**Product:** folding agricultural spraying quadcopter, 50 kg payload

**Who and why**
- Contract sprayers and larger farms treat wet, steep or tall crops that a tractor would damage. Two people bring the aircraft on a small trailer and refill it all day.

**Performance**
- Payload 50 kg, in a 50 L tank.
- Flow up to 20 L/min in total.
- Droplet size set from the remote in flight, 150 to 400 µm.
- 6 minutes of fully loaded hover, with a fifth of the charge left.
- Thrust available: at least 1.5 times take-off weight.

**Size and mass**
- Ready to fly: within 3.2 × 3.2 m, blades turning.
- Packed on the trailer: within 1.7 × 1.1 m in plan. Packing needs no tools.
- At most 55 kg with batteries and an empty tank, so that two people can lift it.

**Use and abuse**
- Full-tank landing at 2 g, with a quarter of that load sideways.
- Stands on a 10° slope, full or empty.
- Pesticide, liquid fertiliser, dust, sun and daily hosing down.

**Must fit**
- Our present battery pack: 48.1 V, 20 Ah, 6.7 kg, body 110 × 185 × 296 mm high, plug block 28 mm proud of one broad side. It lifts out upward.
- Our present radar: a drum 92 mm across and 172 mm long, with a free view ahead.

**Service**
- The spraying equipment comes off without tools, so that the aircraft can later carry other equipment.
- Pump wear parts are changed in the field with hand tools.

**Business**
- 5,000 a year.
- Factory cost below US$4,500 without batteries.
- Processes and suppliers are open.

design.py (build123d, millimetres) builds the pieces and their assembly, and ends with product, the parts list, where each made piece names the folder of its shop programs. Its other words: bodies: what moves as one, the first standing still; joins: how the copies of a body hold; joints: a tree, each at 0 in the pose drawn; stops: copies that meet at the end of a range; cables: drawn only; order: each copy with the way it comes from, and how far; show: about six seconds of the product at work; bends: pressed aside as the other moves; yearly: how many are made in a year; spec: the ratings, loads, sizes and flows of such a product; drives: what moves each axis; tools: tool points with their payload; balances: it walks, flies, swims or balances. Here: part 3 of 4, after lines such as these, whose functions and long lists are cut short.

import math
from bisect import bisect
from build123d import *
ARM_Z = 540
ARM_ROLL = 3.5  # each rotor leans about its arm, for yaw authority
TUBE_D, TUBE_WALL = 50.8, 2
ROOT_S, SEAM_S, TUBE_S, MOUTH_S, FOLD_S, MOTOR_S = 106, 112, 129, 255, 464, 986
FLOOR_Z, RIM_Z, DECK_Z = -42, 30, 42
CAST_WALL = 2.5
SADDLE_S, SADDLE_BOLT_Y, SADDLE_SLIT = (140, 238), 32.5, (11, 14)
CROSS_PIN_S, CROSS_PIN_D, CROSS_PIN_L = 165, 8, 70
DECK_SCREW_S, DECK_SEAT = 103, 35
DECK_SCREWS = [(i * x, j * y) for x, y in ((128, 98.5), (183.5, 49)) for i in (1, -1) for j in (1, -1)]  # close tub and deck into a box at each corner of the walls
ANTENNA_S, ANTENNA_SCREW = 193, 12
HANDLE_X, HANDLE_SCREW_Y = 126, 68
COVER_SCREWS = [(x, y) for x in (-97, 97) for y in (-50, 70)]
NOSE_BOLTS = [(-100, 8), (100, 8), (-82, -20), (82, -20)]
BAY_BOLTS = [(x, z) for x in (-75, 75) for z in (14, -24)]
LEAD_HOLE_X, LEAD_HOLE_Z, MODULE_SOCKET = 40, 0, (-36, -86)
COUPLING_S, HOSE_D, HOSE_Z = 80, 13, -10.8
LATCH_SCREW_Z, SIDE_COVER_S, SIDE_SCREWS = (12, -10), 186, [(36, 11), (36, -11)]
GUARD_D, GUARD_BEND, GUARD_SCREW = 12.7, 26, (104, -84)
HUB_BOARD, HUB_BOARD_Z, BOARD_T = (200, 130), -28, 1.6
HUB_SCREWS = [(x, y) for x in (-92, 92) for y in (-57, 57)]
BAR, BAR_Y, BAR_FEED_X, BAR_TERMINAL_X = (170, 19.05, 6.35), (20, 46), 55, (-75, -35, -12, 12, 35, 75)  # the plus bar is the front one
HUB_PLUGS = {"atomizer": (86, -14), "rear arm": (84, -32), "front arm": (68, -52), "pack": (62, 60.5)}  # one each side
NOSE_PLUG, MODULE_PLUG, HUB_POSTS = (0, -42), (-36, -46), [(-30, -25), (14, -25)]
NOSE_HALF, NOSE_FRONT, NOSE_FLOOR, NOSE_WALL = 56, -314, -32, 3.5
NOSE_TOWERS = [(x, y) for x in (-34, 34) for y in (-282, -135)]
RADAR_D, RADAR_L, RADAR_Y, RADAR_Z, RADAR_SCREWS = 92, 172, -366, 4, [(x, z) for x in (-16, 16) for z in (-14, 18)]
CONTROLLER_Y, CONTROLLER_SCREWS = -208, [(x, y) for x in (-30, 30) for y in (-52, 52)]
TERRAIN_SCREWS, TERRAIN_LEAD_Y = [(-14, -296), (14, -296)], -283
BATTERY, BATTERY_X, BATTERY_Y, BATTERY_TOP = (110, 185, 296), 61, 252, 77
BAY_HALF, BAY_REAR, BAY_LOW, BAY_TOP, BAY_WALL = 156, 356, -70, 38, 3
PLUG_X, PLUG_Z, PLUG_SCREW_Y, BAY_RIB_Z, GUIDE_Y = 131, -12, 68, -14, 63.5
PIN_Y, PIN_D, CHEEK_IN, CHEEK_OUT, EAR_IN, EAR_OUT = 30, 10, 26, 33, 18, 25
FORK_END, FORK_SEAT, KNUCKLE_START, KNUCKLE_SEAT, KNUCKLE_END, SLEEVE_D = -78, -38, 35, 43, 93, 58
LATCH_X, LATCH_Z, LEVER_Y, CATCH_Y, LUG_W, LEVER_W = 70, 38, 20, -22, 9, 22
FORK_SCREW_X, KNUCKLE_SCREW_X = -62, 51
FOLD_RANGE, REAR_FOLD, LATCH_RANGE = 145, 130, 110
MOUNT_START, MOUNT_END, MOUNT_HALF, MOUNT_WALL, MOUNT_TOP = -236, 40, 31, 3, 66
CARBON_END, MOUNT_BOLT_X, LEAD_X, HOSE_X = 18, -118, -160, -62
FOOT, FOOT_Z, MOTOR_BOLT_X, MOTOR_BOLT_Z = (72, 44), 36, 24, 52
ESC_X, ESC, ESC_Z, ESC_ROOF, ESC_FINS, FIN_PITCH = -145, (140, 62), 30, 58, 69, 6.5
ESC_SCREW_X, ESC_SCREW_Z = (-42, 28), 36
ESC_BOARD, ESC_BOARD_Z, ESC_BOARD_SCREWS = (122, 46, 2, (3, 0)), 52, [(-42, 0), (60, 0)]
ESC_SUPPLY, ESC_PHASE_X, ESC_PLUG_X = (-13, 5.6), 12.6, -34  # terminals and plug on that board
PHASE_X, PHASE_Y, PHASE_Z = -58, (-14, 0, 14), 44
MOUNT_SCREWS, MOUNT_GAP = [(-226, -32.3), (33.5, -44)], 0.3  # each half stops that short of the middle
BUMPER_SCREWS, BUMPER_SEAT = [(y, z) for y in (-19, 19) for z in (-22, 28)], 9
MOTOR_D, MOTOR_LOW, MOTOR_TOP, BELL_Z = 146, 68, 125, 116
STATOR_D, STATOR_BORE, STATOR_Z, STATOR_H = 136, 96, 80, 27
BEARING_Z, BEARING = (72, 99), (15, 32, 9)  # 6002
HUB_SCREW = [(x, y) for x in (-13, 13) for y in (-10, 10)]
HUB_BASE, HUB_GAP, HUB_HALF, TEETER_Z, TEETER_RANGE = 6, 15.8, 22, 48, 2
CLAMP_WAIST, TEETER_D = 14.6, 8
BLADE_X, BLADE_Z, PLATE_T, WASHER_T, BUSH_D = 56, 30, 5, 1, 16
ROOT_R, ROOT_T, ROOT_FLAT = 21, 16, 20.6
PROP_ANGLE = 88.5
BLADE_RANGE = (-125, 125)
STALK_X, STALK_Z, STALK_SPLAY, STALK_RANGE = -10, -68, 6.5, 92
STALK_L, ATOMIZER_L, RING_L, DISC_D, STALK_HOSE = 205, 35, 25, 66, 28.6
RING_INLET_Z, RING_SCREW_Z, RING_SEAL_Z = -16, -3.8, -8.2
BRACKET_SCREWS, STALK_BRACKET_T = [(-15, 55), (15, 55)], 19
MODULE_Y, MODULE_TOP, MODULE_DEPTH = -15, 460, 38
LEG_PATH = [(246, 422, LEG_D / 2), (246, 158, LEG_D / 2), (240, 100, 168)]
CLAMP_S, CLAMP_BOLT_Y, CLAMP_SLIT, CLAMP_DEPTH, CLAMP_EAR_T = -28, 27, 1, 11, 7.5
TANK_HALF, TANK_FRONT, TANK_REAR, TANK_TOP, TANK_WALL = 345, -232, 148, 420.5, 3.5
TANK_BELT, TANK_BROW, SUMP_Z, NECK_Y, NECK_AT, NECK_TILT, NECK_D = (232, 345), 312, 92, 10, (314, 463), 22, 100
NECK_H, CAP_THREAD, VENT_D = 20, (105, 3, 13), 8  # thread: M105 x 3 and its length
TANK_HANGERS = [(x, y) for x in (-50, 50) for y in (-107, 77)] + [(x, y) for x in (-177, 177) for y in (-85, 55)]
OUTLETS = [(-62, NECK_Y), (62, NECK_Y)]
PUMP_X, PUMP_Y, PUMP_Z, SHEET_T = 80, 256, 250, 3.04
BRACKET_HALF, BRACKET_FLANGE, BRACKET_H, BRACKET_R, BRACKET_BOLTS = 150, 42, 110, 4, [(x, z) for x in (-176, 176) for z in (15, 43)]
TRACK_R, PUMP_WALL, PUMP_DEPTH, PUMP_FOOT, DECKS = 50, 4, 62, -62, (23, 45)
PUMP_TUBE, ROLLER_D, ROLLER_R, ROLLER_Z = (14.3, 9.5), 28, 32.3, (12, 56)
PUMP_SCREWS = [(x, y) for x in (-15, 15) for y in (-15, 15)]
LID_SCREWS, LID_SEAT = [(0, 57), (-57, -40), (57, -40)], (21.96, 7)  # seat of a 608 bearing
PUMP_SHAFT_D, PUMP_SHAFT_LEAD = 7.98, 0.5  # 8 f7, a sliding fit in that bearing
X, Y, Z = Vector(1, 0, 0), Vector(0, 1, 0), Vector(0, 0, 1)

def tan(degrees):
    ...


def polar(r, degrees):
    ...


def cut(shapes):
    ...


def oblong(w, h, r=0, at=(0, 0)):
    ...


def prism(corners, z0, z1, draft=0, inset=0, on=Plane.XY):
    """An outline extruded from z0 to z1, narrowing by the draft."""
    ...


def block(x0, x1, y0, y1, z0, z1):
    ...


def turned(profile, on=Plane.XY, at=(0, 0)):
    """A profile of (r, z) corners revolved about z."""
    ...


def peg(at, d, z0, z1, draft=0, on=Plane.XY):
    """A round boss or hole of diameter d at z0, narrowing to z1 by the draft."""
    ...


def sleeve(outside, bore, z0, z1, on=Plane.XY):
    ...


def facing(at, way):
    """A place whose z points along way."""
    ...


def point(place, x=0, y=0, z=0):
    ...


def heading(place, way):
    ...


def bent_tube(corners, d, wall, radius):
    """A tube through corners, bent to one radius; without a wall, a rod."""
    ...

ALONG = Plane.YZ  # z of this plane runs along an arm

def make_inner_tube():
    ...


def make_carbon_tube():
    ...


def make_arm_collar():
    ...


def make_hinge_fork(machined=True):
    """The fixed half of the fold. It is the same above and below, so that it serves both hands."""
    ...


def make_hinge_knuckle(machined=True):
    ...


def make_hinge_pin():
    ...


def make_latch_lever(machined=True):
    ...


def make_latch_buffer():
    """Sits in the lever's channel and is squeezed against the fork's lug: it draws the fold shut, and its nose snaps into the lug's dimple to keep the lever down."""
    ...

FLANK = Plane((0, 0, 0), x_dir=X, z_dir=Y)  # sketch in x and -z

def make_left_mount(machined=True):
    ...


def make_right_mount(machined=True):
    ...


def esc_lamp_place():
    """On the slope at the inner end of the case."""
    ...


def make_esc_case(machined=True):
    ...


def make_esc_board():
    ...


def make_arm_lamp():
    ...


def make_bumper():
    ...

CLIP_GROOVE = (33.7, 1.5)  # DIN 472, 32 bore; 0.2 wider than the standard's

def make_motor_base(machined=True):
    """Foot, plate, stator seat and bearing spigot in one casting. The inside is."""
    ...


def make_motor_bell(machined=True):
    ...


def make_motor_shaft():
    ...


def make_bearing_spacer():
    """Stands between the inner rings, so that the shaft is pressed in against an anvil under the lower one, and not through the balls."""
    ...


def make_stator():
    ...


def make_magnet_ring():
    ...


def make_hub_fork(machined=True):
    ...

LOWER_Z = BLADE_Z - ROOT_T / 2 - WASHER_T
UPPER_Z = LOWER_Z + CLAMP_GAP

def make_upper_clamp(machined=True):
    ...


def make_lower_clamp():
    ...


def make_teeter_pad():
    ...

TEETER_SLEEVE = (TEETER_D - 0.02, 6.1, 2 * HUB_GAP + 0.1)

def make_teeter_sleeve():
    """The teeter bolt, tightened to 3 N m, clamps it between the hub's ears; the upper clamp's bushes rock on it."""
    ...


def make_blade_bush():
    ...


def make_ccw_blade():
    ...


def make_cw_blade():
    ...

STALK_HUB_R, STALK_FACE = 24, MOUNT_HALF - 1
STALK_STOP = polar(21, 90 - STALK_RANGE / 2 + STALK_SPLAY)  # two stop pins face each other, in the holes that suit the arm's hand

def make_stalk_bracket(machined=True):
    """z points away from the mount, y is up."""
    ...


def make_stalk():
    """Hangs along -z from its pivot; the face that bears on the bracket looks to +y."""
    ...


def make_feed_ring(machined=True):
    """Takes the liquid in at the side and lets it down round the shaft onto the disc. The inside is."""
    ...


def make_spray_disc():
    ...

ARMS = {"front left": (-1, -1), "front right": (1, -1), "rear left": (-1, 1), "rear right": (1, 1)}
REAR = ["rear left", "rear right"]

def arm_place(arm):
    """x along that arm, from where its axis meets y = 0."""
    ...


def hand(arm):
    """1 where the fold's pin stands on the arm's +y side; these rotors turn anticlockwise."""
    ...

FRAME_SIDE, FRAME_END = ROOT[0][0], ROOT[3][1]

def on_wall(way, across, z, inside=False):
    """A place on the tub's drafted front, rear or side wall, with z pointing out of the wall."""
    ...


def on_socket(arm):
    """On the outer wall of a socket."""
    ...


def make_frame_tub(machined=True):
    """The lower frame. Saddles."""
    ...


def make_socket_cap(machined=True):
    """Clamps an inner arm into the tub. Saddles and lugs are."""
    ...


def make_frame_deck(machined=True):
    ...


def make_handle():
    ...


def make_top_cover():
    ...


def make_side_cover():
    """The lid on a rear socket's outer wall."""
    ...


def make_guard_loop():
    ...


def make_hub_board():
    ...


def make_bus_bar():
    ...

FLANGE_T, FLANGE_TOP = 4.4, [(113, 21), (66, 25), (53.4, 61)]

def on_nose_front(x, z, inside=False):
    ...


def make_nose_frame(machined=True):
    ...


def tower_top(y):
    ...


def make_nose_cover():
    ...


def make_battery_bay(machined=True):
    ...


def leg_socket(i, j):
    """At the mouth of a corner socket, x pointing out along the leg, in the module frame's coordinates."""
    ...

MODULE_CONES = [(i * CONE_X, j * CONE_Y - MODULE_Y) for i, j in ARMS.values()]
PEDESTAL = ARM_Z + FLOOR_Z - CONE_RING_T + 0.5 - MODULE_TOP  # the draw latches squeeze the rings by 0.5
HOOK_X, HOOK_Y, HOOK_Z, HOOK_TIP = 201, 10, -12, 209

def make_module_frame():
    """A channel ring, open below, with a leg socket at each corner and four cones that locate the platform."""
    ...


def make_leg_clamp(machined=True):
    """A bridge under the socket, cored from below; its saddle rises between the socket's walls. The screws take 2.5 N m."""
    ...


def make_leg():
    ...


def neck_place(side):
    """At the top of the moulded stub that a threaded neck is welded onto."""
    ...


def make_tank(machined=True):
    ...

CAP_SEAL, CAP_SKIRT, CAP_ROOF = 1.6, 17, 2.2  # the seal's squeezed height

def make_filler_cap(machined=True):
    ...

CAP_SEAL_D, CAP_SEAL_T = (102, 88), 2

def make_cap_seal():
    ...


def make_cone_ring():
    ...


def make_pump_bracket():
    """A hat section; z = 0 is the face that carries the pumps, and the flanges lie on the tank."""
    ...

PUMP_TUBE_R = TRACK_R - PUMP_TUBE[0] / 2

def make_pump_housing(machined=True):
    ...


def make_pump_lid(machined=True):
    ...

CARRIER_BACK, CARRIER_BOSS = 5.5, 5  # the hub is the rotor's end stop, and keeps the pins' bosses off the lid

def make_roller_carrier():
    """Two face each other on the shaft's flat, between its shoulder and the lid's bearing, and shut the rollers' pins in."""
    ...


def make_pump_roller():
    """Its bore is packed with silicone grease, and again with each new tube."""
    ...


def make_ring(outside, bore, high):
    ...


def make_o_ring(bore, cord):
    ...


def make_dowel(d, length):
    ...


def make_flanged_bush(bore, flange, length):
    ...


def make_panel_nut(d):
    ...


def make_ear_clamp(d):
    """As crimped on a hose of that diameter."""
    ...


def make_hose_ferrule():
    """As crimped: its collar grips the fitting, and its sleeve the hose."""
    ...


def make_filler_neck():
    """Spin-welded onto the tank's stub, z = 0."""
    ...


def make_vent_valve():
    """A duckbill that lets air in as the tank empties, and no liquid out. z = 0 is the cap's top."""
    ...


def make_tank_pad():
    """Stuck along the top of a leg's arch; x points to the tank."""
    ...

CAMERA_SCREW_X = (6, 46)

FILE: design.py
def make_draw_latch():
    """On the tub's wall, y up: base, lever, and the bail that passes under the module's hook."""
    drop = MODULE_TOP + HOOK_Z - ARM_Z - 1.87
    with BuildPart() as latch:
        add([prism(oblong(30, 44, 3), 0, 2), *[prism(oblong(3, 44, 1, (x, 0)), 0, 14) for x in (-13.5, 13.5)]])
        add([prism([(-4, 8), (-4, 14), (-34, 17), (-36, 13)], -12.5, 12.5, on=ALONG).translate((0, -15, 0)), block(-22, 22, -22, -17, 7, 12)])
        add(bent_tube([(-20, -20, 9.5), (-20, drop, 9.5), (20, drop, 9.5), (20, -20, 9.5)], 4, None, 6))
        cut([peg((0, z), 4.5, -1, 3) for z in LATCH_SCREW_Z])
    return latch.part


ATOMIZER_SCREW_Z = (8, RING_SCREW_Z - ATOMIZER_L)


def make_atomizer_case():
    """z = 0 is the stalk's lower end."""
    seal, low = RING_SEAL_Z - ATOMIZER_L, -ATOMIZER_L - 10.5
    with BuildPart() as case:
        add(turned([(0, 16), (16.7, 16), (16.9, 0), (19, 0), (19, -14), (18, -15), (18, -17), (19, -18), (19, -ATOMIZER_L), (14.85, -ATOMIZER_L), (14.85, low), (2.55, low), (2.55, -20), (0, -20)]))
        cut(sleeve(31, 27.6, seal - 1, seal + 1))  # groove for an O-ring 27 x 1.5
        cut([peg((0, -z), 3, 7 * side, 20 * side, on=FLANK) for side in (1, -1) for z in ATOMIZER_SCREW_Z])
    return case.part


DISC_Z = -ATOMIZER_L - RING_L - 7


def make_atomizer_shaft():
    with BuildPart() as shaft:
        add([peg((0, 0), 5, -20.05, DISC_Z - 11), peg((0, 0), 7, DISC_Z + 8, DISC_Z + 5)])
        cut(block(2, 4, -4, 4, DISC_Z + 5, DISC_Z - 12))
    return shaft.part


def make_hose_elbow(plug=False):
    """Its stem goes in along -z: to be welded, or as a coupling's plug, with a catch. The barb points to +y."""
    stem = turned([(0, -5), (4.2, -5), (4.8, -3), (4.45, -3), (4.45, 0), (0, 0)]) if plug else peg((0, 0), 9, -4.5, 0)
    with BuildPart() as elbow:
        add([stem, peg((0, 0), 13, 0, 16), turned([(0, 0), (5.2, 0), (5.2, 20), (6, 20), (5, 28), (0, 28)], Plane((0, 0, 9), z_dir=Y))])
        cut([peg((0, 0), 7.2, -6, 13), peg((0, 0), 7, 0, 29, on=Plane((0, 0, 9), z_dir=Y))])
    return elbow.part


def make_hose_clip():
    """Round the stalk's waist, with an eye for the hose on its -x side."""
    eye = (-STALK_HOSE, 0)
    with BuildPart() as clip:
        add([sleeve(34.6, 31.6, 0, 10), peg(eye, HOSE_D + 3, 0, 10), block(-22, -16.5, -0.75, 0.75, 0, 10)])
        cut([peg(eye, HOSE_D + 0.4, -1, 11), block(4, 20, -13.5, 13.5, -1, 11)])
    return clip.part


COUPLING_L = 9


def make_hose_coupling():
    """Stands in the tub's floor, z = 0 inside; the barb points to +x, and its plug goes in from below."""
    barb = Plane((0, 0, HOSE_Z - FLOOR_Z - CAST_WALL), z_dir=X)
    with BuildPart() as coupling:
        add([turned([(0, -COUPLING_L), (8, -COUPLING_L), (8, 0), (11, 0), (11, 3), (7.5, 4), (7.5, 37, 3), (0, 37)]), turned([(0, 0), (5.2, 0), (5.2, 20), (6, 20), (5, 28), (0, 28)], barb)])
        cut([peg((0, 0), 9, -COUPLING_L - 1, 33), peg((0, 0), 10, 2.9 - COUPLING_L, 6 - COUPLING_L), peg((0, 0), 7, 0, 29, on=barb)])
    return coupling.part


def make_tank_outlet():
    """Spin-welded under the sump, with a mesh strainer standing inside. z = 0 is the tank's outside."""
    with BuildPart() as outlet:
        add([turned([(0, 40), (9, 40), (9.9, 0), (17, 0), (17, -4), (9, -5), (9, -22), (0, -22)]), turned([(0, 0), (5.2, 0), (5.2, 24), (6, 24), (5, 32), (0, 32)], Plane((0, 0, -14), z_dir=Y))])
        cut([peg((0, 0), 13, -19, 38), peg((0, 0), 8.4, 0, 33, on=Plane((0, 0, -14), z_dir=Y)), block(-3, 3, -12, 12, 4, 36), block(-12, 12, -3, 3, 4, 36)])
    return outlet.part


def make_level_probe():
    return turned([(0, 22), (20, 22, 3), (22, 4), (30, 4), (30, 0), (9.9, 0), (9.9, -10.1), (10.5, -10.1), (9, -14), (4, -14), (4, -270), (9, -270, 3), (9, -296, 3), (4, -296), (4, -312), (0, -312)])


def make_module_socket():
    """In the tub's floor, z = 0; the module's plug is in it."""
    return turned([(0, 14), (8, 14), (8, 10), (9, 10), (9, 0), (14, 0), (14, -5), (11, -6), (11, -22), (7, -28), (0, -28)])


def make_thermal_pad():
    return prism(oblong(84, 42, 2, (9, 0)), 0, ESC_ROOF - CAST_WALL - ESC_BOARD_Z + 0.5)


def make_circlip():
    return make_ring(CLIP_GROOVE[0], 28.5, 1.2) - block(0, 20, -4, 4, -1, 2)


def make_pump_motor():
    with BuildPart() as motor:
        add(turned([(4.05, 4), (11, 4), (11, 0), (28, 0), (28, -40), (26, -41), (26, -94, 4), (0, -94), (0, -20), (4.05, -20)]))
        cut([peg(at, 5, 1, -12) for at in PUMP_SCREWS])
    return motor.part


def make_pump_shaft():
    """Its end is greased and slides into the lid's bearing, so that the lid goes on and comes off by hand."""
    with BuildPart() as shaft:
        add(peg((0, 0), PUMP_SHAFT_D, -SHEET_T - 19.95, PUMP_DEPTH + 7))
        chamfer(shaft.edges().sort_by(Axis.Z)[-1], PUMP_SHAFT_LEAD)
        cut(block(3, 5, -5, 5, ROLLER_Z[0] - CARRIER_BACK, PUMP_DEPTH + 8))
    return shaft.part


PUMP_TAIL = PUMP_FOOT - PUMP_WALL - 13


def make_pump_tube():
    d, bore = PUMP_TUBE
    path = Wire([Edge.make_line((-PUMP_TUBE_R, PUMP_TAIL), (-PUMP_TUBE_R, 0)), Edge.make_three_point_arc((-PUMP_TUBE_R, 0), (0, PUMP_TUBE_R), (PUMP_TUBE_R, 0)), Edge.make_line((PUMP_TUBE_R, 0), (PUMP_TUBE_R, PUMP_TAIL))])
    on = Plane((-PUMP_TUBE_R, PUMP_TAIL, 0), z_dir=Y)
    return Solid.sweep(Face(Wire.make_circle(d / 2, on), [Wire.make_circle(bore / 2, on)]), path)


def make_hose_tee():
    """Two barbs for the pump's decks point to +y; the hose's barb points to -z."""
    barb = lambda on: turned([(0, 0), (4.85, 0), (4.85, 18), (4.4, 22), (0, 22)], on)
    planes = [Plane((0, PUMP_TAIL - 7, z), z_dir=Y) for z in DECKS]
    with BuildPart() as tee:
        add([peg((0, PUMP_TAIL - 7), 14, DECKS[0] - 7, DECKS[1] + 7), *[barb(on) for on in planes], peg((0, PUMP_TAIL - 7), 10.4, DECKS[0] - 25, DECKS[0])])
        cut([peg((0, PUMP_TAIL - 7), 8.4, DECKS[0] - 26, DECKS[1] + 4), *[peg((0, 0), 7.4, 0, 23, on=on) for on in planes]])
    return tee.part


# ---------------------------------------------------------------- where each copy stands

PLACES, BODIES, JOINS, JOINTS, DRIVES, STOPS, BENDS, CABLES = {}, {"frame": []}, [], [], [], [], [], []
PLATFORM = Pos(0, 0, ARM_Z)
FLIP = Rot(180, 0, 0)
ELBOW_BARB = facing((0, 6.6, 9), Y)


def numbers(vector):
    return [round(v, 4) for v in vector]


class Bench:
    """A sub-assembly: records each copy's place and body, and the order in which they go in."""

    def __init__(self, name, place, body="frame"):
        self.name, self.place, self.body, self.steps = name, place, body, []

    def copy(self, piece, place, body=None):
        PLACES.setdefault(piece, []).append(self.place * place)
        name = f"{piece}-{len(PLACES[piece])}"
        BODIES.setdefault(body or self.body, []).append(name)
        return name

    def step(self, names, way, travel):
        self.steps.append({"put": names, "from": numbers(heading(self.place, way).normalized()), "travel": travel} if self.steps else {"put": names})

    def put(self, piece, place=Location(), way=Z, travel=80, body=None):
        name = self.copy(piece, place, body)
        self.step([name], way, travel)
        return name

    def fit(self, piece, places, travel=40, body=None, sense=1):
        """Screws, nuts and the like, each along its own axis."""
        names = [self.copy(piece, place, body) for place in places]
        ways = [tuple(numbers(heading(place, Z * sense))) for place in places]
        for way in dict.fromkeys(ways):
            self.step([name for name, w in zip(names, ways) if w == way], Vector(way), travel)
        return names

    def take(self, other, way=Z, travel=100):
        self.steps.append({"group": other.name, "steps": other.steps})
        self.steps.append({"put": ["@" + other.name], "from": numbers(heading(self.place, way).normalized()), "travel": travel})


def join(how, first, *others):
    JOINS.extend([first, other, how] for other in others)


def hinge(name, on, moves, place, way, **more):
    JOINTS.append({"name": name, "type": "hinge", "on": on, "moves": moves, "at": numbers(place.position), "axis": numbers(heading(place, way)), **more})


def fit_hose_end(bench, piece, place, barb, way=Z, travel=40):
    """A fitting, with the ferrule that is crimped over the hose on its barb."""
    end = Bench(f"{piece.lower()} {len(PLACES.get(piece, [])) + 1}", bench.place * place, bench.body)
    fitting = end.put(piece)
    join("crimp", fitting, *end.fit("Hose ferrule", [barb], 30))
    bench.take(end, heading(place, way), travel)
    return fitting


def build_motor(arm, end):
    bench, rotor, spin = Bench(f"{arm} motor", end, f"{arm} arm"), f"{arm} rotor", Rot(0, 0, hand(arm) * PROP_ANGLE)
    base = bench.put("Motor base")
    stator = bench.put("Stator")
    inner = []
    for z in BEARING_Z[::-1]:
        rings = [bench.copy("Motor bearing outer", Pos(0, 0, z)), bench.copy("Motor bearing inner", Pos(0, 0, z), rotor)]
        bench.step(rings, -Z, 90)
        join("press", base, rings[0])
        inner.append(rings[1])
        if z == BEARING_Z[1]:
            bench.put("Bearing spacer", Pos(0, 0, BEARING_Z[0] + BEARING[2]), -Z, body=rotor)
    join("snap", bench.put("Circlip", Pos(0, 0, BEARING_Z[0] - 1.2), -Z), base)
    bell = Bench(f"{arm} bell", end * spin, rotor)
    top = bell.put("Motor bell")
    shaft, magnets = bell.put("Motor shaft"), bell.put("Magnet ring", way=-Z)
    bench.take(bell)
    bench.fit("Retainer washer", [Pos(0, 0, BEARING_Z[0]) * FLIP], 50, rotor)
    bench.fit("Screw M8x16", [Pos(0, 0, BEARING_Z[0] - 2) * FLIP], 60, rotor)
    join("glue", base, stator)
    join("glue", top, magnets)
    join("press", shaft, top, *inner)
    hinge(rotor, f"{arm} arm", rotor, end, Z * hand(arm))
    DRIVES.append({"joint": rotor, "by": [stator, magnets], "rated": 19.5, "peak": 24, "speed": 17400})
    return bench


def fit_propeller(bench, arm, end):
    """The hub goes onto the bell; the clamp with its blades hangs in it on the teeter bolt's sleeve, over a rubber pad."""
    top, rotor = end * Pos(0, 0, MOTOR_TOP) * Rot(0, 0, hand(arm) * PROP_ANGLE), f"{arm} rotor"
    fork = bench.put("Hub fork", top, heading(top, Z), body=rotor)
    bench.fit("Screw M5x16", [top * Pos(*at, HUB_BASE) for at in HUB_SCREW], 60, rotor)
    pad = bench.put("Teeter pad", top * Pos(0, 0, HUB_BASE), heading(top, Z), body=rotor)
    clamp = Bench(f"{arm} blades", top, f"{arm} clamp")
    lower = clamp.put("Lower clamp")
    roots = [Rot(0, 0, a) * Pos(BLADE_X, 0) for a in (0, 180)]
    clamp.fit("Blade bush", [root * Pos(0, 0, LOWER_Z) for root in roots])
    clamp.fit("Blade washer", [root * Pos(0, 0, LOWER_Z) for root in roots])
    blades = [clamp.put("CCW blade" if hand(arm) > 0 else "CW blade", root * Pos(0, 0, BLADE_Z), body=f"{arm} blade {k}") for k, root in zip("AB", roots)]
    washers = clamp.fit("Blade washer", [root * Pos(0, 0, BLADE_Z + ROOT_T / 2) for root in roots])
    clamp.fit("Wave washer M16", [root * Pos(0, 0, BLADE_Z + ROOT_T / 2 + WASHER_T) for root in roots])
    rocker = Bench(f"{arm} upper clamp", top, clamp.body)
    join("press", rocker.put("Upper clamp"), *rocker.fit("Teeter bush", [facing((0, k * CLAMP_WAIST, TEETER_Z), Y * k) for k in (1, -1)], 20))
    rocker.fit("Teeter sleeve", [facing((0, -TEETER_SLEEVE[2] / 2, TEETER_Z), Y)], body=rotor)
    clamp.take(rocker)
    clamp.fit("Button screw M8x40", [root * Pos(0, 0, UPPER_Z + PLATE_T) for root in roots])
    clamp.fit("Lock nut M8", [root * Pos(0, 0, LOWER_Z - PLATE_T) * FLIP for root in roots])
    bench.take(clamp, heading(top, Z))
    bench.fit("Button screw M6x55", [top * facing((0, -HUB_HALF, TEETER_Z), -Y)], 70, rotor)
    bench.fit("Lock nut M6", [top * facing((0, HUB_HALF, TEETER_Z), Y)], 30, rotor)
    join("glue", fork, pad)
    BENDS.append([pad, lower])
    hinge(f"{arm} teeter", rotor, clamp.body, top * Pos(0, 0, TEETER_Z), Y, range=[-TEETER_RANGE, TEETER_RANGE], holds_by=[pad, lower])
    for k, root, one, washer in zip("AB", roots, blades, washers):
        hinge(f"{arm} blade {k}", clamp.body, f"{arm} blade {k}", top * root * Pos(0, 0, BLADE_Z), Z * hand(arm), range=list(BLADE_RANGE), holds_by=[washer, one])


def pin_side(arm):
    """Turns +y to the side on which the fold's pin stands."""
    return Rot(0, 0, 90 - 90 * hand(arm))


def stalk_place(arm, end):
    return end * Pos(STALK_X, 0, STALK_Z) * pin_side(arm) * Rot(0, -hand(arm) * STALK_SPLAY, 0)


def elbow_place(arm):
    return pin_side(arm) * Plane((-18.9, 0, RING_INLET_Z - STALK_L - ATOMIZER_L), x_dir=-Y, z_dir=-X).location


def build_stalk(arm, end):
    pivot, stalk, disc = end * Pos(STALK_X, 0, STALK_Z) * pin_side(arm), f"{arm} stalk", f"{arm} atomizer"
    bench = Bench(stalk, stalk_place(arm, end), stalk)
    tube, low = bench.put("Stalk"), Pos(0, 0, -STALK_L)
    join("clamp", bench.put("Hose clip", pin_side(arm) * Pos(0, 0, -103), pin_side(arm).x_axis.direction * -1, 40), tube)
    motor = [bench.copy("Atomizer motor", low), bench.copy("Atomizer shaft", low, disc)]
    bench.step(motor, -Z, 40)
    bench.put("Feed seal", low * Pos(0, 0, RING_SEAL_Z - ATOMIZER_L), -Z, 50)
    ring = bench.put("Feed ring", pin_side(arm) * low * Pos(0, 0, -ATOMIZER_L), -Z)
    bench.fit("Button screw M3x10", [low * facing((0, side * y, z), Y * side) for side in (1, -1) for y, z in zip((20.4, 19), ATOMIZER_SCREW_Z)])
    join("weld", ring, fit_hose_end(bench, "Hose elbow", elbow_place(arm), ELBOW_BARB))
    bench.put("Spray disc", low * Pos(0, 0, DISC_Z), -Z, body=disc)
    bench.fit("Lock nut M5", [low * Pos(0, 0, DISC_Z - 3) * FLIP], body=disc)
    joint = Bench(f"{arm} stalk joint", pivot, f"{arm} arm")
    face = Plane((0, MOUNT_HALF, 0), x_dir=-X, z_dir=Y).location
    bracket = joint.put("Stalk bracket", face)
    pins = joint.fit("Stop pin", [face * Pos(-k * hand(arm) * STALK_STOP[0], k * STALK_STOP[1], -3.7) for k in (1, -1)], sense=-1)
    washer = joint.put("Friction washer", face * Pos(0, 0, -1), -Y)
    joint.take(bench, -Y)
    joint.fit("Button screw M6x35", [face * Pos(0, 0, STALK_BRACKET_T)])
    joint.fit("Disc spring", [facing((0, STALK_FACE - 4, 0), -Y)], 60)
    joint.fit("Lock nut M6", [facing((0, STALK_FACE - 5, 0), -Y)], 60)
    join("press", bracket, *pins)
    hinge(stalk, f"{arm} arm", stalk, pivot, Y * hand(arm), range=[0, STALK_RANGE], holds_by=[washer, tube])
    STOPS.extend({"joint": stalk, "at": at, "between": [tube, pins[0]]} for at in (0, STALK_RANGE))
    hinge(disc, stalk, disc, bench.place * low, Z)
    DRIVES.append({"joint": disc, "by": motor, "rated": 0.2, "peak": 0.35, "speed": 96000})
    return joint, [Pos(STALK_X, 0, STALK_Z) * pin_side(arm) * face * Pos(*at, STALK_BRACKET_T) for at in BRACKET_SCREWS]


def rolled(arm):
    return PLATFORM * arm_place(arm) * Rot(hand(arm) * ARM_ROLL, 0, 0)


def build_arm(arm):
    side, outer, latch = hand(arm), f"{arm} arm", f"{arm} latch"
    fold, end, turn = rolled(arm) * Pos(FOLD_S, 0), rolled(arm) * Pos(MOTOR_S, 0), Rot(90 - 90 * hand(arm), 0, 0)

    bench = Bench(f"{arm} whole arm", fold)
    fork = bench.put("Hinge fork", turn)
    tube = bench.put("Inner tube", Pos(TUBE_S - FOLD_S, 0), -X)
    bench.fit("Button screw M5x8", [turn * facing((FORK_SCREW_X, -SLEEVE_D / 2 - 2, 0), -Y)])
    collar = bench.put("Arm collar", Pos(MOUTH_S + 0.3 - FOLD_S, 0) * Rot(0, 90, 0), -X, 180)
    cross = bench.put("Cross pin", facing((CROSS_PIN_S - FOLD_S, -CROSS_PIN_L / 2, 0), Y), Y)
    catch = bench.put("Catch pin", facing((LATCH_X - 10, side * CATCH_Y, LATCH_Z), X), X, 40)
    join("glue", tube, fork, collar)
    join("press", tube, cross)
    join("press", fork, catch)

    tip, back = Bench(f"{arm} outer arm", end, outer), Pos(FOLD_S - MOTOR_S, 0)
    carbon = tip.put("Carbon tube")
    eye = Bench(f"{arm} knuckle", fold, outer)
    knuckle = eye.put("Hinge knuckle", turn)
    join("snap", knuckle, *eye.fit("Fold grommet", [facing((KNUCKLE_START, 0, 0), X)], 80))
    tip.take(eye, -X)
    tip.fit("Button screw M5x8", [back * turn * facing((KNUCKLE_SCREW_X, SLEEVE_D / 2 + 2, 0), Y)])
    join("glue", knuckle, carbon)
    join("press", knuckle, *tip.fit("Hinge bush", [back * facing((0, side * PIN_Y, k * EAR_OUT), Z * k) for k in (1, -1)]))
    halves = [tip.put("Left mount", way=Y), tip.put("Right mount", way=-Y)]
    tip.fit("Screw M6x70", [facing((MOUNT_BOLT_X, 0.5 - MOUNT_HALF, 0), -Y)], 90)
    tip.fit("Lock nut M6", [facing((MOUNT_BOLT_X, MOUNT_HALF - 0.5, 0), Y)])
    for (x, z), screw, y in zip(MOUNT_SCREWS, ("Tapping screw 4.2x19", "Tapping screw 4.2x45"), (10, MOUNT_HALF)):
        tip.fit(screw, [facing((x, -y, z), -Y)], 60)
    join("clamp", carbon, *halves)
    tip.take(build_motor(arm, end))
    bolts = [facing((x, k * MOUNT_HALF, MOTOR_BOLT_Z), Y * k) for x in (-MOTOR_BOLT_X, MOTOR_BOLT_X) for k in (1, -1)]
    tip.fit("Large washer M6", bolts)
    tip.fit("Button screw M6x20", [bolt * Pos(0, 0, 1.6) for bolt in bolts])

    esc, board = Bench(f"{arm} speed controller", end * Pos(ESC_X, 0), outer), Pos(0, 0, ESC_BOARD_Z)
    case = esc.put("Controller case")
    join("glue", case, *esc.fit("Arm lamp", [esc_lamp_place()]))
    join("press", case, *esc.fit("Lead grommet", [facing((ESC[0] / 2 - 0.1, y, PHASE_Z), X) for y in PHASE_Y], 15))
    join("glue", case, esc.put("Thermal pad", board, -Z))  # its own tack holds it until the board squeezes it
    esc.put("Controller board", board * FLIP, -Z)
    esc.fit("Button screw M3x6", [board * FLIP * Pos(*at, BOARD_T) for at in ESC_BOARD_SCREWS])
    tip.take(esc)
    tip.fit("Button screw M4x10", [facing((ESC_X + x, k * (MOUNT_HALF + 3), ESC_SCREW_Z), Y * k) for x in ESC_SCREW_X for k in (1, -1)])
    nose = Plane((MOUNT_END, 0, 0), x_dir=Y, z_dir=X).location
    tip.put("Bumper", nose, X)
    tip.fit("Tapping screw 2.9x19", [nose * Pos(*at, BUMPER_SEAT) for at in BUMPER_SCREWS], 70)
    if ARMS[arm][1] > 0:
        stalk, screws = build_stalk(arm, end)
        join("press", halves[side < 0], *tip.fit("Insert", [screw * Pos(0, 0, -STALK_BRACKET_T) for screw in screws], 20))  # set hot
        tip.take(stalk, Y * side)
        tip.steps[-1]["path"] = [numbers(heading(end, Y * side * 2)), numbers(heading(end, -Z * 120))]
        del tip.steps[-1]["from"], tip.steps[-1]["travel"]
        tip.fit("Thumb screw", screws)

    bench.take(tip, Y * side, 140)
    bench.put("Hinge pin", Pos(0, side * PIN_Y, CHEEK_OUT))
    bench.fit("Large washer M6", [Pos(0, side * PIN_Y, -CHEEK_OUT) * FLIP])
    bench.fit("Button screw M6x12", [Pos(0, side * PIN_Y, -CHEEK_OUT - 1.6) * FLIP])
    at_lever = Pos(LATCH_X, 0) * pin_side(arm)
    bench.fit("Wave washer M5", [at_lever * facing((k * LUG_W / 2, LEVER_Y, LATCH_Z), X * k) for k in (1, -1)], 10, outer)
    catcher = Bench(latch, fold * at_lever, latch)
    lever, buffer = catcher.put("Latch lever"), catcher.put("Latch buffer", way=-Z)
    join("glue", lever, buffer)
    BENDS.append([buffer, fork])
    bench.take(catcher)
    bench.fit("Button screw M5x22", [at_lever * facing((LEVER_W / 2 + 0.03, LEVER_Y, LATCH_Z), X)], 30, latch)
    hinge(f"{arm} fold", "frame", outer, fold * Pos(0, side * PIN_Y), Z * side, range=[0, FOLD_RANGE], after={latch: 60}, holds_by=[lever, catch])
    hinge(latch, outer, latch, fold * at_lever * Pos(0, LEVER_Y, LATCH_Z), -X, range=[0, LATCH_RANGE], holds_by=[buffer, fork])
    STOPS.extend({"joint": f"{arm} fold", "at": at, "between": [knuckle, fork]} for at in (0, FOLD_RANGE))
    return bench, tube


def build_nose():
    bench = Bench("nose", PLATFORM)
    bench.put("Nose frame")
    bench.put("Radar", on_nose_front(0, 0), -Y)
    bench.fit("Screw M4x12", [on_nose_front(x, z, True) for x, z in RADAR_SCREWS], 16)
    under = Bench("terrain radar", PLATFORM)
    under.put("Terrain radar")
    under.put("Camera", way=-Z)
    under.fit("Button screw M4x10", [facing((x, -350, -84), -Z) for x in CAMERA_SCREW_X])
    bench.take(under, -Z)
    bench.fit("Screw M4x12", [Pos(*at, NOSE_FLOOR + 3) for at in TERRAIN_SCREWS], 100)
    seat = Pos(0, CONTROLLER_Y, NOSE_FLOOR + 14)
    bench.put("Flight controller", seat, travel=130)
    bench.fit("Tapping screw 3.5x13", [seat * Pos(*at, 3) for at in CONTROLLER_SCREWS], 100)
    return bench


def terminal_places():
    """For each bus bar, plus first, its six ring terminals, x along the wire."""
    top = HUB_BOARD_Z + BOARD_T + BAR[2]
    return [[Pos(x, y, top) * Rot(0, 0, away if abs(x) < BAR_FEED_X else 90 - math.copysign(90, x)) for x in BAR_TERMINAL_X] for y, away in zip(BAR_Y, (-90, 90))]


def socket_place(side):
    return Pos(side * PLUG_X, BATTERY_Y, BAY_TOP) * Rot(0, 0, 90 - 90 * side)


def feed_place(arm):
    """The plug under a hose coupling; its barb points outward, under the arm's socket."""
    return Plane(point(arm_place(arm), COUPLING_S, 0, FLOOR_Z + CAST_WALL - COUPLING_L), x_dir=(-tan(35), ARMS[arm][0], 0), z_dir=-Z).location


def build_platform():
    bench = Bench("platform", PLATFORM)
    tub = bench.put("Frame tub")
    bench.put("Module socket", Pos(*MODULE_SOCKET, FLOOR_Z), -Z)
    bench.fit("Socket nut", [Pos(*MODULE_SOCKET, FLOOR_Z + CAST_WALL)], 80)
    for arm in REAR:
        coupling = fit_hose_end(bench, "Hose coupling", arm_place(arm) * Pos(COUPLING_S, 0, FLOOR_Z + CAST_WALL), facing((7.6, 0, HOSE_Z - FLOOR_Z - CAST_WALL), X), travel=80)
        bench.fit("Coupling nut", [arm_place(arm) * Pos(COUPLING_S, 0, FLOOR_Z) * FLIP])
        join("snap", coupling, fit_hose_end(bench, "Coupling plug", feed_place(arm), ELBOW_BARB))
    bench.put("Guard loop", way=-Z)
    bench.fit("Button screw M5x25", [facing((i * GUARD_SCREW[0], GUARD_SCREW[1], FLOOR_Z - GUARD_D), -Z) for i in (1, -1)])
    bench.fit("Lock nut M5", [Pos(i * GUARD_SCREW[0], GUARD_SCREW[1], FLOOR_Z + CAST_WALL) for i in (1, -1)], 80)
    bench.take(build_nose(), -Y)
    bench.fit("Button screw M6x16", [on_wall(-Y, x, z) * Pos(0, 0, FLANGE_T) for x, z in NOSE_BOLTS], 25)
    bench.fit("Lock nut M6", [on_wall(-Y, x, z, True) for x, z in NOSE_BOLTS], 20)
    bench.put("Battery bay", way=Y)
    bench.fit("Button screw M6x16", [on_wall(Y, x, z, True) for x, z in BAY_BOLTS], 25)
    bench.fit("Large washer M6", [on_wall(Y, x, z) * Pos(0, 0, BAY_WALL) for x, z in BAY_BOLTS], 20)
    bench.fit("Lock nut M6", [on_wall(Y, x, z) * Pos(0, 0, BAY_WALL + 1.6) for x, z in BAY_BOLTS], 20)
    join("press", tub, *bench.fit("Grommet", [*[on_wall(Y, x, LEAD_HOLE_Z) for x in (-LEAD_HOLE_X, LEAD_HOLE_X)], on_wall(-Y, 0, 0)], 20, sense=-1))
    for side in (1, -1):
        bench.put("Battery socket", socket_place(side), travel=100)
        bench.fit("Tapping screw 4.8x19", [socket_place(side) * Pos(0, y, 3) for y in (-PLUG_SCREW_Y, PLUG_SCREW_Y)])

    hub, board = Bench("hub board", PLATFORM), Pos(0, 0, HUB_BOARD_Z)
    hub.put("Hub board", board)
    hub.fit("Bus bar", [board * Pos(0, y, BOARD_T) for y in BAR_Y])
    feeds = [board * Pos(x, y) * FLIP for x in (-BAR_FEED_X, BAR_FEED_X) for y in BAR_Y]
    hub.fit("Wave washer M5", feeds)
    hub.fit("Button screw M5x8", [feed * Pos(0, 0, 0.5) for feed in feeds])
    bench.take(hub)
    bench.fit("Button screw M4x8", [board * Pos(*at, BOARD_T) for at in HUB_SCREWS], 80)

    for arm in ARMS:
        whole, tube = build_arm(arm)
        bench.take(whole)
        cap = bench.put("Socket cap", arm_place(arm))
        bench.fit("Screw M6x70", [arm_place(arm) * facing((s, y, FLOOR_Z), -Z) for s in SADDLE_S for y in (-SADDLE_BOLT_Y, SADDLE_BOLT_Y)], 80)
        join("clamp", tube, cap, tub)
        seat = arm_place(arm) * Pos(ANTENNA_S, 0, DECK_Z - 1)
        if ARMS[arm][1] < 0:
            bench.put("Link antenna", seat)
            bench.fit("Button screw M3x8", [seat * Pos(x, y, 3) for x in (-ANTENNA_SCREW, ANTENNA_SCREW) for y in (-ANTENNA_SCREW, ANTENNA_SCREW)], 80)
        else:
            join("glue", cap, bench.put("Satellite antenna", seat))
            bench.fit("Side cover", [on_socket(arm)], 15)
            bench.fit("Button screw M4x10", [on_socket(arm) * Pos(*at, 3.5) for at in SIDE_SCREWS], 15)
    lugs = [place for bar in terminal_places() for place in bar]
    bench.fit("Ring terminal", lugs, 70)
    bench.fit("Wave washer M5", [lug * Pos(0, 0, 1.5) for lug in lugs], 70)
    bench.fit("Button screw M5x8", [lug * Pos(0, 0, 2) for lug in lugs], 70)
    bench.put("Frame deck")
    bench.fit("Button screw M5x12", [arm_place(arm) * Pos(DECK_SCREW_S, 0, DECK_Z) for arm in ARMS])
    bench.fit("Button screw M5x16", [Pos(*at, DECK_SEAT) for at in DECK_SCREWS])
    bench.put("Top cover", Pos(0, 0, DECK_Z))
    bench.fit("Button screw M4x10", [Pos(*at, DECK_Z + 3) for at in COVER_SCREWS], 60)
    bench.fit("Handle", [Pos(x, 0, DECK_Z) for x in (-HANDLE_X, HANDLE_X)])
    bench.fit("Screw M6x16", [Pos(x, y, DECK_Z + 4) for x in (-HANDLE_X, HANDLE_X) for y in (-HANDLE_SCREW_Y, HANDLE_SCREW_Y)], 120)
    bench.put("Nose cover", travel=110)
    bench.fit("Tapping screw 4.2x13", [facing((x, y, tower_top(y) - 3), -Z) for x, y in NOSE_TOWERS], 140)
    return bench


PUMP_PLANE = Plane((0, PUMP_Y, PUMP_Z), x_dir=-X, z_dir=Y).location


def fit_pump(bench, name, side):
    place = Pos(-side * PUMP_X, 0)
    motor = [bench.copy("Pump motor", place * Pos(0, 0, -SHEET_T)), bench.copy("Pump shaft", place, name)]
    bench.step(motor, -Z, 90)
    bench.put("Pump housing", place)
    bench.fit("Button screw M5x16", [place * Pos(*at, PUMP_WALL) for at in PUMP_SCREWS], 80)
    rotor = Bench(f"{name} rotor", bench.place * place, name)
    spots = [Pos(*polar(ROLLER_R, a)) for a in (0, 120, 240)]
    lower = rotor.put("Roller carrier", Pos(0, 0, ROLLER_Z[0]))
    pins = rotor.fit("Roller pin", [spot * Pos(0, 0, ROLLER_Z[0] - 3) for spot in spots])
    for k, spot in enumerate(spots, 1):
        rotor.put("Pump roller", spot * Pos(0, 0, ROLLER_Z[0] + 0.3), body=f"{name} roller {k}")
        hinge(f"{name} roller {k}", name, f"{name} roller {k}", rotor.place * spot * Pos(0, 0, ROLLER_Z[0]), Z)
    upper = rotor.put("Roller carrier", Pos(0, 0, ROLLER_Z[1]) * FLIP)
    bench.take(rotor)
    tubes = [bench.copy("Pump tube", place * Pos(0, 0, z)) for z in DECKS]
    bench.steps.append({"put": tubes, "in_place": "threaded"})
    for x in (-PUMP_TUBE_R, PUMP_TUBE_R):
        for tube, z in zip(tubes, DECKS):
            join("clamp", tube, *bench.fit("Tube clamp", [place * Plane((x, PUMP_TAIL + 11.5, z), x_dir=X * x, z_dir=-Y).location], 20))
        join("press", fit_hose_end(bench, "Hose tee", place * Pos(x, 0), facing((0, PUMP_TAIL - 7, DECKS[0] - 7.1), -Z), -Y, 30), *tubes)
    lid, top = Bench(f"{name} lid", bench.place * place), Pos(0, 0, PUMP_DEPTH)
    cover = lid.put("Pump lid", top)
    rings = [lid.copy("Pump bearing outer", top), lid.copy("Pump bearing inner", top, name)]
    lid.step(rings, -Z, 20)
    bench.take(lid)
    bench.fit("Tapping screw 4.2x16", [place * top * Pos(*at, 3) for at in LID_SCREWS])
    for carrier in (lower, upper):
        join("press", carrier, *pins)
    join("press", cover, rings[0])
    hinge(name, "frame", name, bench.place * place, Z * side)
    DRIVES.append({"joint": name, "by": motor, "rated": 2.5, "peak": 5, "speed": 2400})

def build_module():
    bench, origin = Bench("spray module", Location()), Pos(0, MODULE_Y, MODULE_TOP)
    tank = bench.put("Tank")
    flanges = [facing((x, TANK_REAR, PUMP_Z + z), Y) for x, z in BRACKET_BOLTS]
    join("crimp", tank, *bench.fit("Rivet nut M6", [*[Pos(*at, TANK_TOP) for at in TANK_HANGERS], *flanges]))
    join("weld", tank, *[fit_hose_end(bench, "Tank outlet", Pos(*at, SUMP_Z), facing((0, 9.1, -14), Y), -Z, 60) for at in OUTLETS])
    join("weld", tank, *bench.fit("Filler neck", [neck_place(side) for side in (1, -1)]))
    seal = bench.put("Grommet", Pos(0, NECK_Y, TANK_TOP - CAST_WALL) * FLIP)
    join("press", seal, tank, bench.put("Level probe", Pos(0, NECK_Y, TANK_TOP + 2), travel=330))
    pumps = Bench("pumps", PUMP_PLANE)
    pumps.put("Pump bracket")
    for name, side in (("left pump", -1), ("right pump", 1)):
        fit_pump(pumps, name, side)
    bench.take(pumps, Y)
    bench.fit("Button screw M6x16", [flange * Pos(0, 0, 1.5 + SHEET_T) for flange in flanges])
    legs, (x, _, z) = {}, LEG_PATH[-1]
    for side in (1, -1):
        leg = Bench(f"leg {side}", Pos(0, MODULE_Y) * Rot(0, 0, 90 - 90 * side))
        legs[side] = leg.put("Leg")
        join("glue", legs[side], leg.put("Tank pad", Plane((x, 0, z), x_dir=(-tan(23), 0, 1), z_dir=Y).location, Vector(-tan(23), 0, 1), 30))
        bench.take(leg, X * side, 260)
    seats = {ij: origin * leg_socket(*ij) * Pos(CLAMP_S, 0) for ij in ARMS.values()}
    frame = bench.put("Module frame", origin)
    clamps = {ij: bench.copy("Leg clamp", seat) for ij, seat in seats.items()}
    for (i, j), seat in seats.items():  # each slides in under its socket and rises into it, the front ones along the tank's ledge
        bench.steps.append({"put": [clamps[i, j]], "path": [numbers(heading(seat, (0 if j > 0 else -13, 0, -11))), numbers(Vector(-40 * i, 60 * j))]})
    bench.fit("Screw M5x30", [seat * Pos(0, y) for seat in seats.values() for y in (-CLAMP_BOLT_Y, CLAMP_BOLT_Y)])
    bench.fit("Button screw M6x16", [Pos(*at, MODULE_TOP - MODULE_DEPTH + 5) for at in TANK_HANGERS], 60)
    for (i, _), clamp in clamps.items():
        join("clamp", legs[i], clamp)
    join("clamp", frame, *legs.values())
    bench.fit("Cone ring", [origin * Pos(*at, PEDESTAL) for at in MODULE_CONES])
    for side in (1, -1):
        cap = Bench(f"filler cap {side}", neck_place(side) * Pos(0, 0, NECK_H))
        lid = cap.put("Filler cap")
        join("press", lid, cap.put("Cap seal", Pos(0, 0, CAP_SEAL - CAP_SEAL_T), -Z, 30))
        join("snap", lid, cap.put("Vent valve", Pos(0, 0, CAP_SEAL + CAP_ROOF), travel=30))
        bench.take(cap, heading(cap.place, Z), 40)
    return bench


LINE = build_module()
LINE.take(build_platform())
for way in (X, -X):
    LINE.steps.append({"put": [LINE.copy("Draw latch", PLATFORM * on_wall(way, 0, 0))], "path": [numbers(way * 0.2 - Z * 4), numbers(way * 30)]})
    LINE.fit("Button screw M4x8", [PLATFORM * on_wall(way, 0, 0) * Pos(0, z, 2) for z in LATCH_SCREW_Z], 30)
for arm in ARMS:
    fit_propeller(LINE, arm, rolled(arm) * Pos(MOTOR_S, 0))
for name, side in (("left battery", -1), ("right battery", 1)):
    place = PLATFORM * Pos(side * BATTERY_X, BATTERY_Y, BATTERY_TOP) * Rot(0, 0, 90 - 90 * side)
    LINE.step([LINE.copy(piece, place, name) for piece in ("Battery", "Battery guard")], Z, 320)
    JOINTS.append({"name": name, "type": "slide", "on": "frame", "moves": name, "at": numbers(place.position), "axis": [0, 0, 1], "range": [0, 280], "comes_out": True})



BLACK_LEAD, RED_LEAD, HOSE = "black rubber", "#b01818 rubber", "#cdb98c rubber"
PACK_D, POWER_D, PHASE_D, SIGNAL_D, COAX_D = 7.6, 6.5, 5, 4, 2.5
LANES = {"plus": (4, 11.5), "minus": (-4, 11.5), "signal": (11.5, 8), "atomizer": (-12.3, -8.4), "hose": (0, HOSE_Z)}  # in an arm: toward the fold's pin, and up
COIL_S, COIL_PITCH = 180, 132
HUB_TOP, ESC_FACE = HUB_BOARD_Z + BOARD_T, ESC_BOARD_Z - BOARD_T


def cable(d, finish, *corners):
    """A lead through corners (body, point), each rounded to a little over three diameters."""
    points, through = [at for body, at in corners], []
    ways = [(b - a).normalized() for a, b in zip(points, points[1:])]
    for (body, at), into, out in zip(corners, [ways[0], *ways], [*ways, ways[-1]]):
        reach = 3.15 * d * tan(into.get_angle(out) / 2)
        stations = [(at - into * reach, into), (at + out * reach, out)] if reach > d / 2 else [(at, into + out)]
        through += [[body, numbers(p), numbers(way.normalized())] for p, way in stations]
    CABLES.append({"d": d, "finish": finish, "through": through})


def via(place, *points, body="frame"):
    return [(body, point(place, *at)) for at in points]


def mirrored(side, *points, place=PLATFORM):
    return via(place, *[(side * x, y, z) for x, y, z in points])


def in_arm(arm, *points):
    """Corners given as station, way toward the fold's pin, and height."""
    return [("frame" if s < FOLD_S else f"{arm} arm", point(rolled(arm), s, y * hand(arm), z)) for s, y, z in points]


def lane(arm, name, d, last):
    """From the inner tube's mouth to that station. Two loose turns along the tube's wall pay out the 45 mm that the fold takes."""
    y, z = LANES[name]
    angle, wide, tight = math.degrees(math.atan2(z, y)), TUBE_D / 2 - TUBE_WALL - 0.5 * d, 14.6 - d / 2
    coil = [(COIL_S + k * COIL_PITCH / 6, *polar(min(wide, math.hypot(y, z) + 2.5 * k, tight + 3.2 * (12 - k)), angle + 60 * k)) for k in range(1, 12)]
    fold = [(s, *polar(tight, angle)) for s in (COIL_S + 2 * COIL_PITCH, FOLD_S + KNUCKLE_SEAT + 8)]
    return in_arm(arm, (TUBE_S - 4, y, z), (COIL_S, y, z), *coil, *fold, (last, y, z))


def lug_run(place, reach):
    return via(PLATFORM * place, (17, 0, 4), (reach, 0, 4))


def wire_arm(arm):
    side, rear = ARMS[arm][0], arm in REAR
    esc = MOTOR_S + ESC_X
    plus, minus = [bar[::-side] for bar in terminal_places()]
    if rear:
        starts = [lug_run(plus[0], 33) + in_arm(arm, (66, 6, 11.5)), lug_run(minus[0], 31) + in_arm(arm, (80, -8, 11.5))]
    else:
        starts = [lug_run(plus[2], 44) + mirrored(side, (14, -26, 25), (110, -26, 25)) + in_arm(arm, (90, 4, 11.5)),
                  lug_run(minus[2], 44) + mirrored(side, (10, 88, 24), (30, -40, 33), (72, -40, 23)) + in_arm(arm, (90, -4, 11.5))]
    for start, name, finish, k in zip(starts, ("plus", "minus"), (RED_LEAD, BLACK_LEAD), (1, -1)):
        y = k * ESC_SUPPLY[1] * hand(arm)
        cable(POWER_D, finish, *start, *lane(arm, name, POWER_D, esc - 260), *in_arm(arm, (esc - 210, (y + LANES[name][0]) / 2, 11.5 + 4.2 * k), (esc - 160, y, 11.5), (esc + ESC_SUPPLY[0], y, 11.5), (esc + ESC_SUPPLY[0], y, ESC_FACE - 1)))
    x, y = HUB_PLUGS["rear arm" if rear else "front arm"]
    run = mirrored(side, (x, y, HUB_TOP + 1), (x, y, 6)) + (in_arm(arm, (60, 24, 8)) if rear else mirrored(side, (x + 40, y + 12, 0)) + in_arm(arm, (84, 15, 0)))
    cable(SIGNAL_D, BLACK_LEAD, *run, *lane(arm, "signal", SIGNAL_D, esc - 260), *in_arm(arm, (esc - 200, *LANES["signal"]), (esc - 150, 9, 18), (esc - 100, 0, 19.5), (esc + ESC_PLUG_X, 0, 19.5), (esc + ESC_PLUG_X, 0, ESC_FACE - 1)))
    for y in PHASE_Y:
        cable(PHASE_D, BLACK_LEAD, *in_arm(arm, (esc + ESC_PHASE_X, y, PHASE_Z), (MOTOR_S + PHASE_X, y, PHASE_Z), (MOTOR_S + PHASE_X, y, STATOR_Z - 4.5)))
    roof = TUBE_D / 2 + COAX_D / 2 + 0.3
    across = (6.8, -2.6 if rear else 2.8)
    run = via(PLATFORM * arm_place(arm), (ANTENNA_S, 0, DECK_Z - 0.5), (ANTENNA_S, 0, roof), (SADDLE_S[0] - 12, 0, roof), (84, 0, 26))
    run += mirrored(side, (104, -58, 6), (20, -70, -6)) if rear else mirrored(side, (40, -72, 20))
    cable(COAX_D, BLACK_LEAD, *run, *mirrored(side, (across[0], -86, across[1]), (across[0], -120, across[1]), (20, -145, 3 * across[1]), (20, CONTROLLER_Y + 44.5, 3 * across[1])))


def wire_spray(arm):
    side, stalk = ARMS[arm][0], stalk_place(arm, rolled(arm) * Pos(MOTOR_S, 0))
    inward, body, way_out = stalk * pin_side(arm), f"{arm} stalk", MOTOR_S + HOSE_X
    elbow = stalk * elbow_place(arm)
    cable(HOSE_D, HOSE, *in_arm(arm, (COUPLING_S + 10, 0, HOSE_Z)), *lane(arm, "hose", HOSE_D, way_out - 340), *in_arm(arm, (way_out - 2, 0, HOSE_Z), (way_out + 12, 0, -82)),
          *via(inward, (-STALK_HOSE, 0, -80), (-STALK_HOSE, 0, -180), body=body), *via(elbow, (0, 9, 9), body=body))
    x, y = HUB_PLUGS["atomizer"]
    cable(SIGNAL_D, BLACK_LEAD, *mirrored(side, (x, y, HUB_TOP + 1), (x, y, -1), (94, 66, -1)), *in_arm(arm, (96, -16, -8.4)), *lane(arm, "atomizer", SIGNAL_D, way_out - 340),
          *in_arm(arm, (way_out - 70, *LANES["atomizer"]), (way_out - 35, -9, -8.4), (way_out - 2, -8.8, -8.4), (way_out + 4, -8.8, -50)),
          *via(inward, *[(x, -hand(arm) * y, z) for x, y, z in ((-24, 11, -70), (-23, 11, -150), (-27, 13, -STALK_L + 6), (-16.6, 8, -STALK_L - 10))], body=body))
    low = PUMP_Z + PUMP_TAIL - 7
    inner, outer, barb = PUMP_X - PUMP_TUBE_R, PUMP_X + PUMP_TUBE_R, PUMP_Y + DECKS[0] - 9
    cable(HOSE_D, HOSE, *mirrored(side, (OUTLETS[1][0], NECK_Y + 12, SUMP_Z - 14), (OUTLETS[1][0], 125, SUMP_Z - 14), (inner, 205, low), (inner, barb, low), place=Location()))
    feed = via(PLATFORM * feed_place(arm), (0, 78, 9), (0, 9, 9))
    cable(HOSE_D, HOSE, *mirrored(side, (outer, barb, low), (outer, 185, low), (214, 178, low + 10), (214, 170, 478), place=Location()), *feed)


def wire_body():
    plug = PLATFORM * Pos(*MODULE_SOCKET, FLOOR_Z)
    for side in (1, -1):
        plus, minus = [bar[::-side] for bar in terminal_places()]
        front, gap = BATTERY_Y - 56, FRAME_END + 30
        cable(PACK_D, RED_LEAD, *mirrored(side, (124, front, -22), (122, gap, -22), (44.5, gap, 3), (44.5, 70, 3), (78, -30, 25), (35, -34, HUB_TOP + BAR[2] + 4)), *lug_run(plus[1], 17)[:1])
        cable(PACK_D, BLACK_LEAD, *mirrored(side, (124, front, -31), (122, gap + 6, -31), (36, gap + 6, -2), (36, 94, -2)), *lug_run(minus[1], 28)[::-1])
        x, y = HUB_PLUGS["pack"]
        cable(3, BLACK_LEAD, *mirrored(side, (132, front, -22), (131, gap - 5, -22), (80, gap - 12, -26), (42.5, gap - 12, -6), (42.5, 88, -6), (x, y, 0), (x, y, HUB_TOP + 1)))
        over, down = MODULE_TOP + 5, TANK_REAR + 6
        cable(5, BLACK_LEAD, *via(plug, (side * 3, 0, -27), (side * 3, 0, -50)), *mirrored(side, (40, 30, over - 17), (62, 70, over), (PUMP_X, down, over), (PUMP_X, down, PUMP_Z + 62), (PUMP_X, down + 14, PUMP_Z + 26), place=Location()))
    cable(3, BLACK_LEAD, *via(plug, (0, 4.5, -27), (0, 4.5, -39)), *via(Location(), (0, NECK_Y, MODULE_TOP), (0, NECK_Y, TANK_TOP + 23.5)))
    cable(6, BLACK_LEAD, *via(PLATFORM, (*MODULE_PLUG, HUB_TOP + 1), (*MODULE_PLUG, 10), (*MODULE_SOCKET, 10), (*MODULE_SOCKET, FLOOR_Z + 13.5)))
    cable(7, BLACK_LEAD, *via(PLATFORM, (*NOSE_PLUG, HUB_TOP + 1), (*NOSE_PLUG, 9), (0, -88, 0), (0, CONTROLLER_Y + 44.5, 0)))
    cable(6, BLACK_LEAD, *via(PLATFORM, (0, CONTROLLER_Y - 44.5, 2), (0, NOSE_FRONT + 0.5, 2)))
    cable(SIGNAL_D, BLACK_LEAD, *via(PLATFORM, (0, CONTROLLER_Y - 44.5, -8), (0, TERRAIN_LEAD_Y, -8), (0, TERRAIN_LEAD_Y, NOSE_FLOOR - 0.5)))
    cable(3, BLACK_LEAD, *via(PLATFORM, (26, -362.5, -100), (26, -332, -100), (26, -332, -81.5)))


for arm in ARMS:
    wire_arm(arm)
for arm in REAR:
    wire_spray(arm)
wire_body()

def copies(piece, shape):
    return [place * shape for place in PLACES[piece]]


if __name__ == "__main__":
    assembly = Compound(children=[
        *copies("Frame tub", make_frame_tub()),  # Frame tub
        *copies("Frame deck", make_frame_deck()),  # Frame deck
        *copies("Socket cap", make_socket_cap()),  # Socket cap
        *copies("Side cover", make_side_cover()),  # Side cover
        *copies("Top cover", make_top_cover()),  # Top cover
        *copies("Handle", make_handle()),  # Handle
        *copies("Guard loop", make_guard_loop()),  # Guard loop
        *copies("Hub board", make_hub_board()),  # Hub board
        *copies("Bus bar", make_bus_bar()),  # Bus bar
        *copies("Nose frame", make_nose_frame()),  # Nose frame
        *copies("Nose cover", make_nose_cover()),  # Nose cover
        *copies("Battery bay", make_battery_bay()),  # Battery bay
        *copies("Inner tube", make_inner_tube()),  # Inner tube
        *copies("Arm collar", make_arm_collar()),  # Arm collar
        *copies("Hinge fork", make_hinge_fork()),  # Hinge fork
        *copies("Hinge knuckle", make_hinge_knuckle()),  # Hinge knuckle
        *copies("Hinge pin", make_hinge_pin()),  # Hinge pin
        *copies("Latch lever", make_latch_lever()),  # Latch lever
        *copies("Latch buffer", make_latch_buffer()),  # Latch buffer
        *copies("Left mount", make_left_mount()),  # Left mount
        *copies("Right mount", make_right_mount()),  # Right mount
        *copies("Controller case", make_esc_case()),  # Controller case
        *copies("Controller board", make_esc_board()),  # Controller board
        *copies("Arm lamp", make_arm_lamp()),  # Arm lamp
        *copies("Bumper", make_bumper()),  # Bumper
        *copies("Motor base", make_motor_base()),  # Motor base
        *copies("Motor bell", make_motor_bell()),  # Motor bell
        *copies("Motor shaft", make_motor_shaft()),  # Motor shaft
        *copies("Bearing spacer", make_bearing_spacer()),  # Bearing spacer
        *copies("Hub fork", make_hub_fork()),  # Hub fork
        *copies("Upper clamp", make_upper_clamp()),  # Upper clamp
        *copies("Lower clamp", make_lower_clamp()),  # Lower clamp
        *copies("Teeter pad", make_teeter_pad()),  # Teeter pad
        *copies("Teeter sleeve", make_teeter_sleeve()),  # Teeter sleeve
        *copies("Blade bush", make_blade_bush()),  # Blade bush
        *copies("CCW blade", make_ccw_blade()),  # CCW blade
        *copies("CW blade", make_cw_blade()),  # CW blade
        *copies("Stalk bracket", make_stalk_bracket()),  # Stalk bracket
        *copies("Stalk", make_stalk()),  # Stalk
        *copies("Feed ring", make_feed_ring()),  # Feed ring
        *copies("Spray disc", make_spray_disc()),  # Spray disc
        *copies("Module frame", make_module_frame()),  # Module frame
        *copies("Leg", make_leg()),  # Leg
        *copies("Leg clamp", make_leg_clamp()),  # Leg clamp
        *copies("Cone ring", make_cone_ring()),  # Cone ring
        *copies("Tank", make_tank()),  # Tank
        *copies("Filler cap", make_filler_cap()),  # Filler cap
        *copies("Cap seal", make_cap_seal()),  # Cap seal
        *copies("Pump bracket", make_pump_bracket()),  # Pump bracket
        *copies("Pump housing", make_pump_housing()),  # Pump housing
        *copies("Pump lid", make_pump_lid()),  # Pump lid
        *copies("Roller carrier", make_roller_carrier()),  # Roller carrier
        *copies("Pump roller", make_pump_roller()),  # Pump roller
        *copies("Carbon tube", make_carbon_tube()),  # Carbon tube
        *copies("Stator", make_stator()),  # Stator
        *copies("Magnet ring", make_magnet_ring()),  # Magnet ring
        *copies("Motor bearing outer", make_ring(BEARING[1], 20.5, BEARING[2])),  # Motor bearing outer
        *copies("Motor bearing inner", make_ring(20.4, BEARING[0], BEARING[2])),  # Motor bearing inner
        *copies("Circlip", make_circlip()),  # Circlip
        *copies("Retainer washer", make_ring(20, 8.4, 2)),  # Retainer washer
        *copies("Large washer M6", make_ring(18, 6.4, 1.6)),  # Large washer M6
        *copies("Hinge bush", make_flanged_bush(PIN_D, 18, 9)),  # Hinge bush
        *copies("Teeter bush", make_flanged_bush(TEETER_D, 15, 5.5)),  # Teeter bush
        *copies("Blade washer", make_ring(40, BUSH_D, WASHER_T)),  # Blade washer
        *copies("Friction washer", make_ring(28, 6.6, 1)),  # Friction washer
        *copies("Cross pin", make_dowel(CROSS_PIN_D, CROSS_PIN_L)),  # Cross pin
        *copies("Catch pin", make_dowel(5, 20)),  # Catch pin
        *copies("Stop pin", make_dowel(5, 16)),  # Stop pin
        *copies("Disc spring", make_ring(18, 6.2, 1)),  # Disc spring
        *copies("Roller pin", make_dowel(6, 50)),  # Roller pin
        *copies("Thermal pad", make_thermal_pad()),  # Thermal pad
        *copies("Atomizer motor", make_atomizer_case()),  # Atomizer motor
        *copies("Atomizer shaft", make_atomizer_shaft()),  # Atomizer shaft
        *copies("Feed seal", make_o_ring(27, 1.5)),  # Feed seal
        *copies("Hose elbow", make_hose_elbow()),  # Hose elbow
        *copies("Hose coupling", make_hose_coupling()),  # Hose coupling
        *copies("Coupling nut", make_panel_nut(16)),  # Coupling nut
        *copies("Coupling plug", make_hose_elbow(plug=True)),  # Coupling plug
        *copies("Tube clamp", make_ear_clamp(PUMP_TUBE[0])),  # Tube clamp
        *copies("Hose ferrule", make_hose_ferrule()),  # Hose ferrule
        *copies("Filler neck", make_filler_neck()),  # Filler neck
        *copies("Vent valve", make_vent_valve()),  # Vent valve
        *copies("Tank pad", make_tank_pad()),  # Tank pad
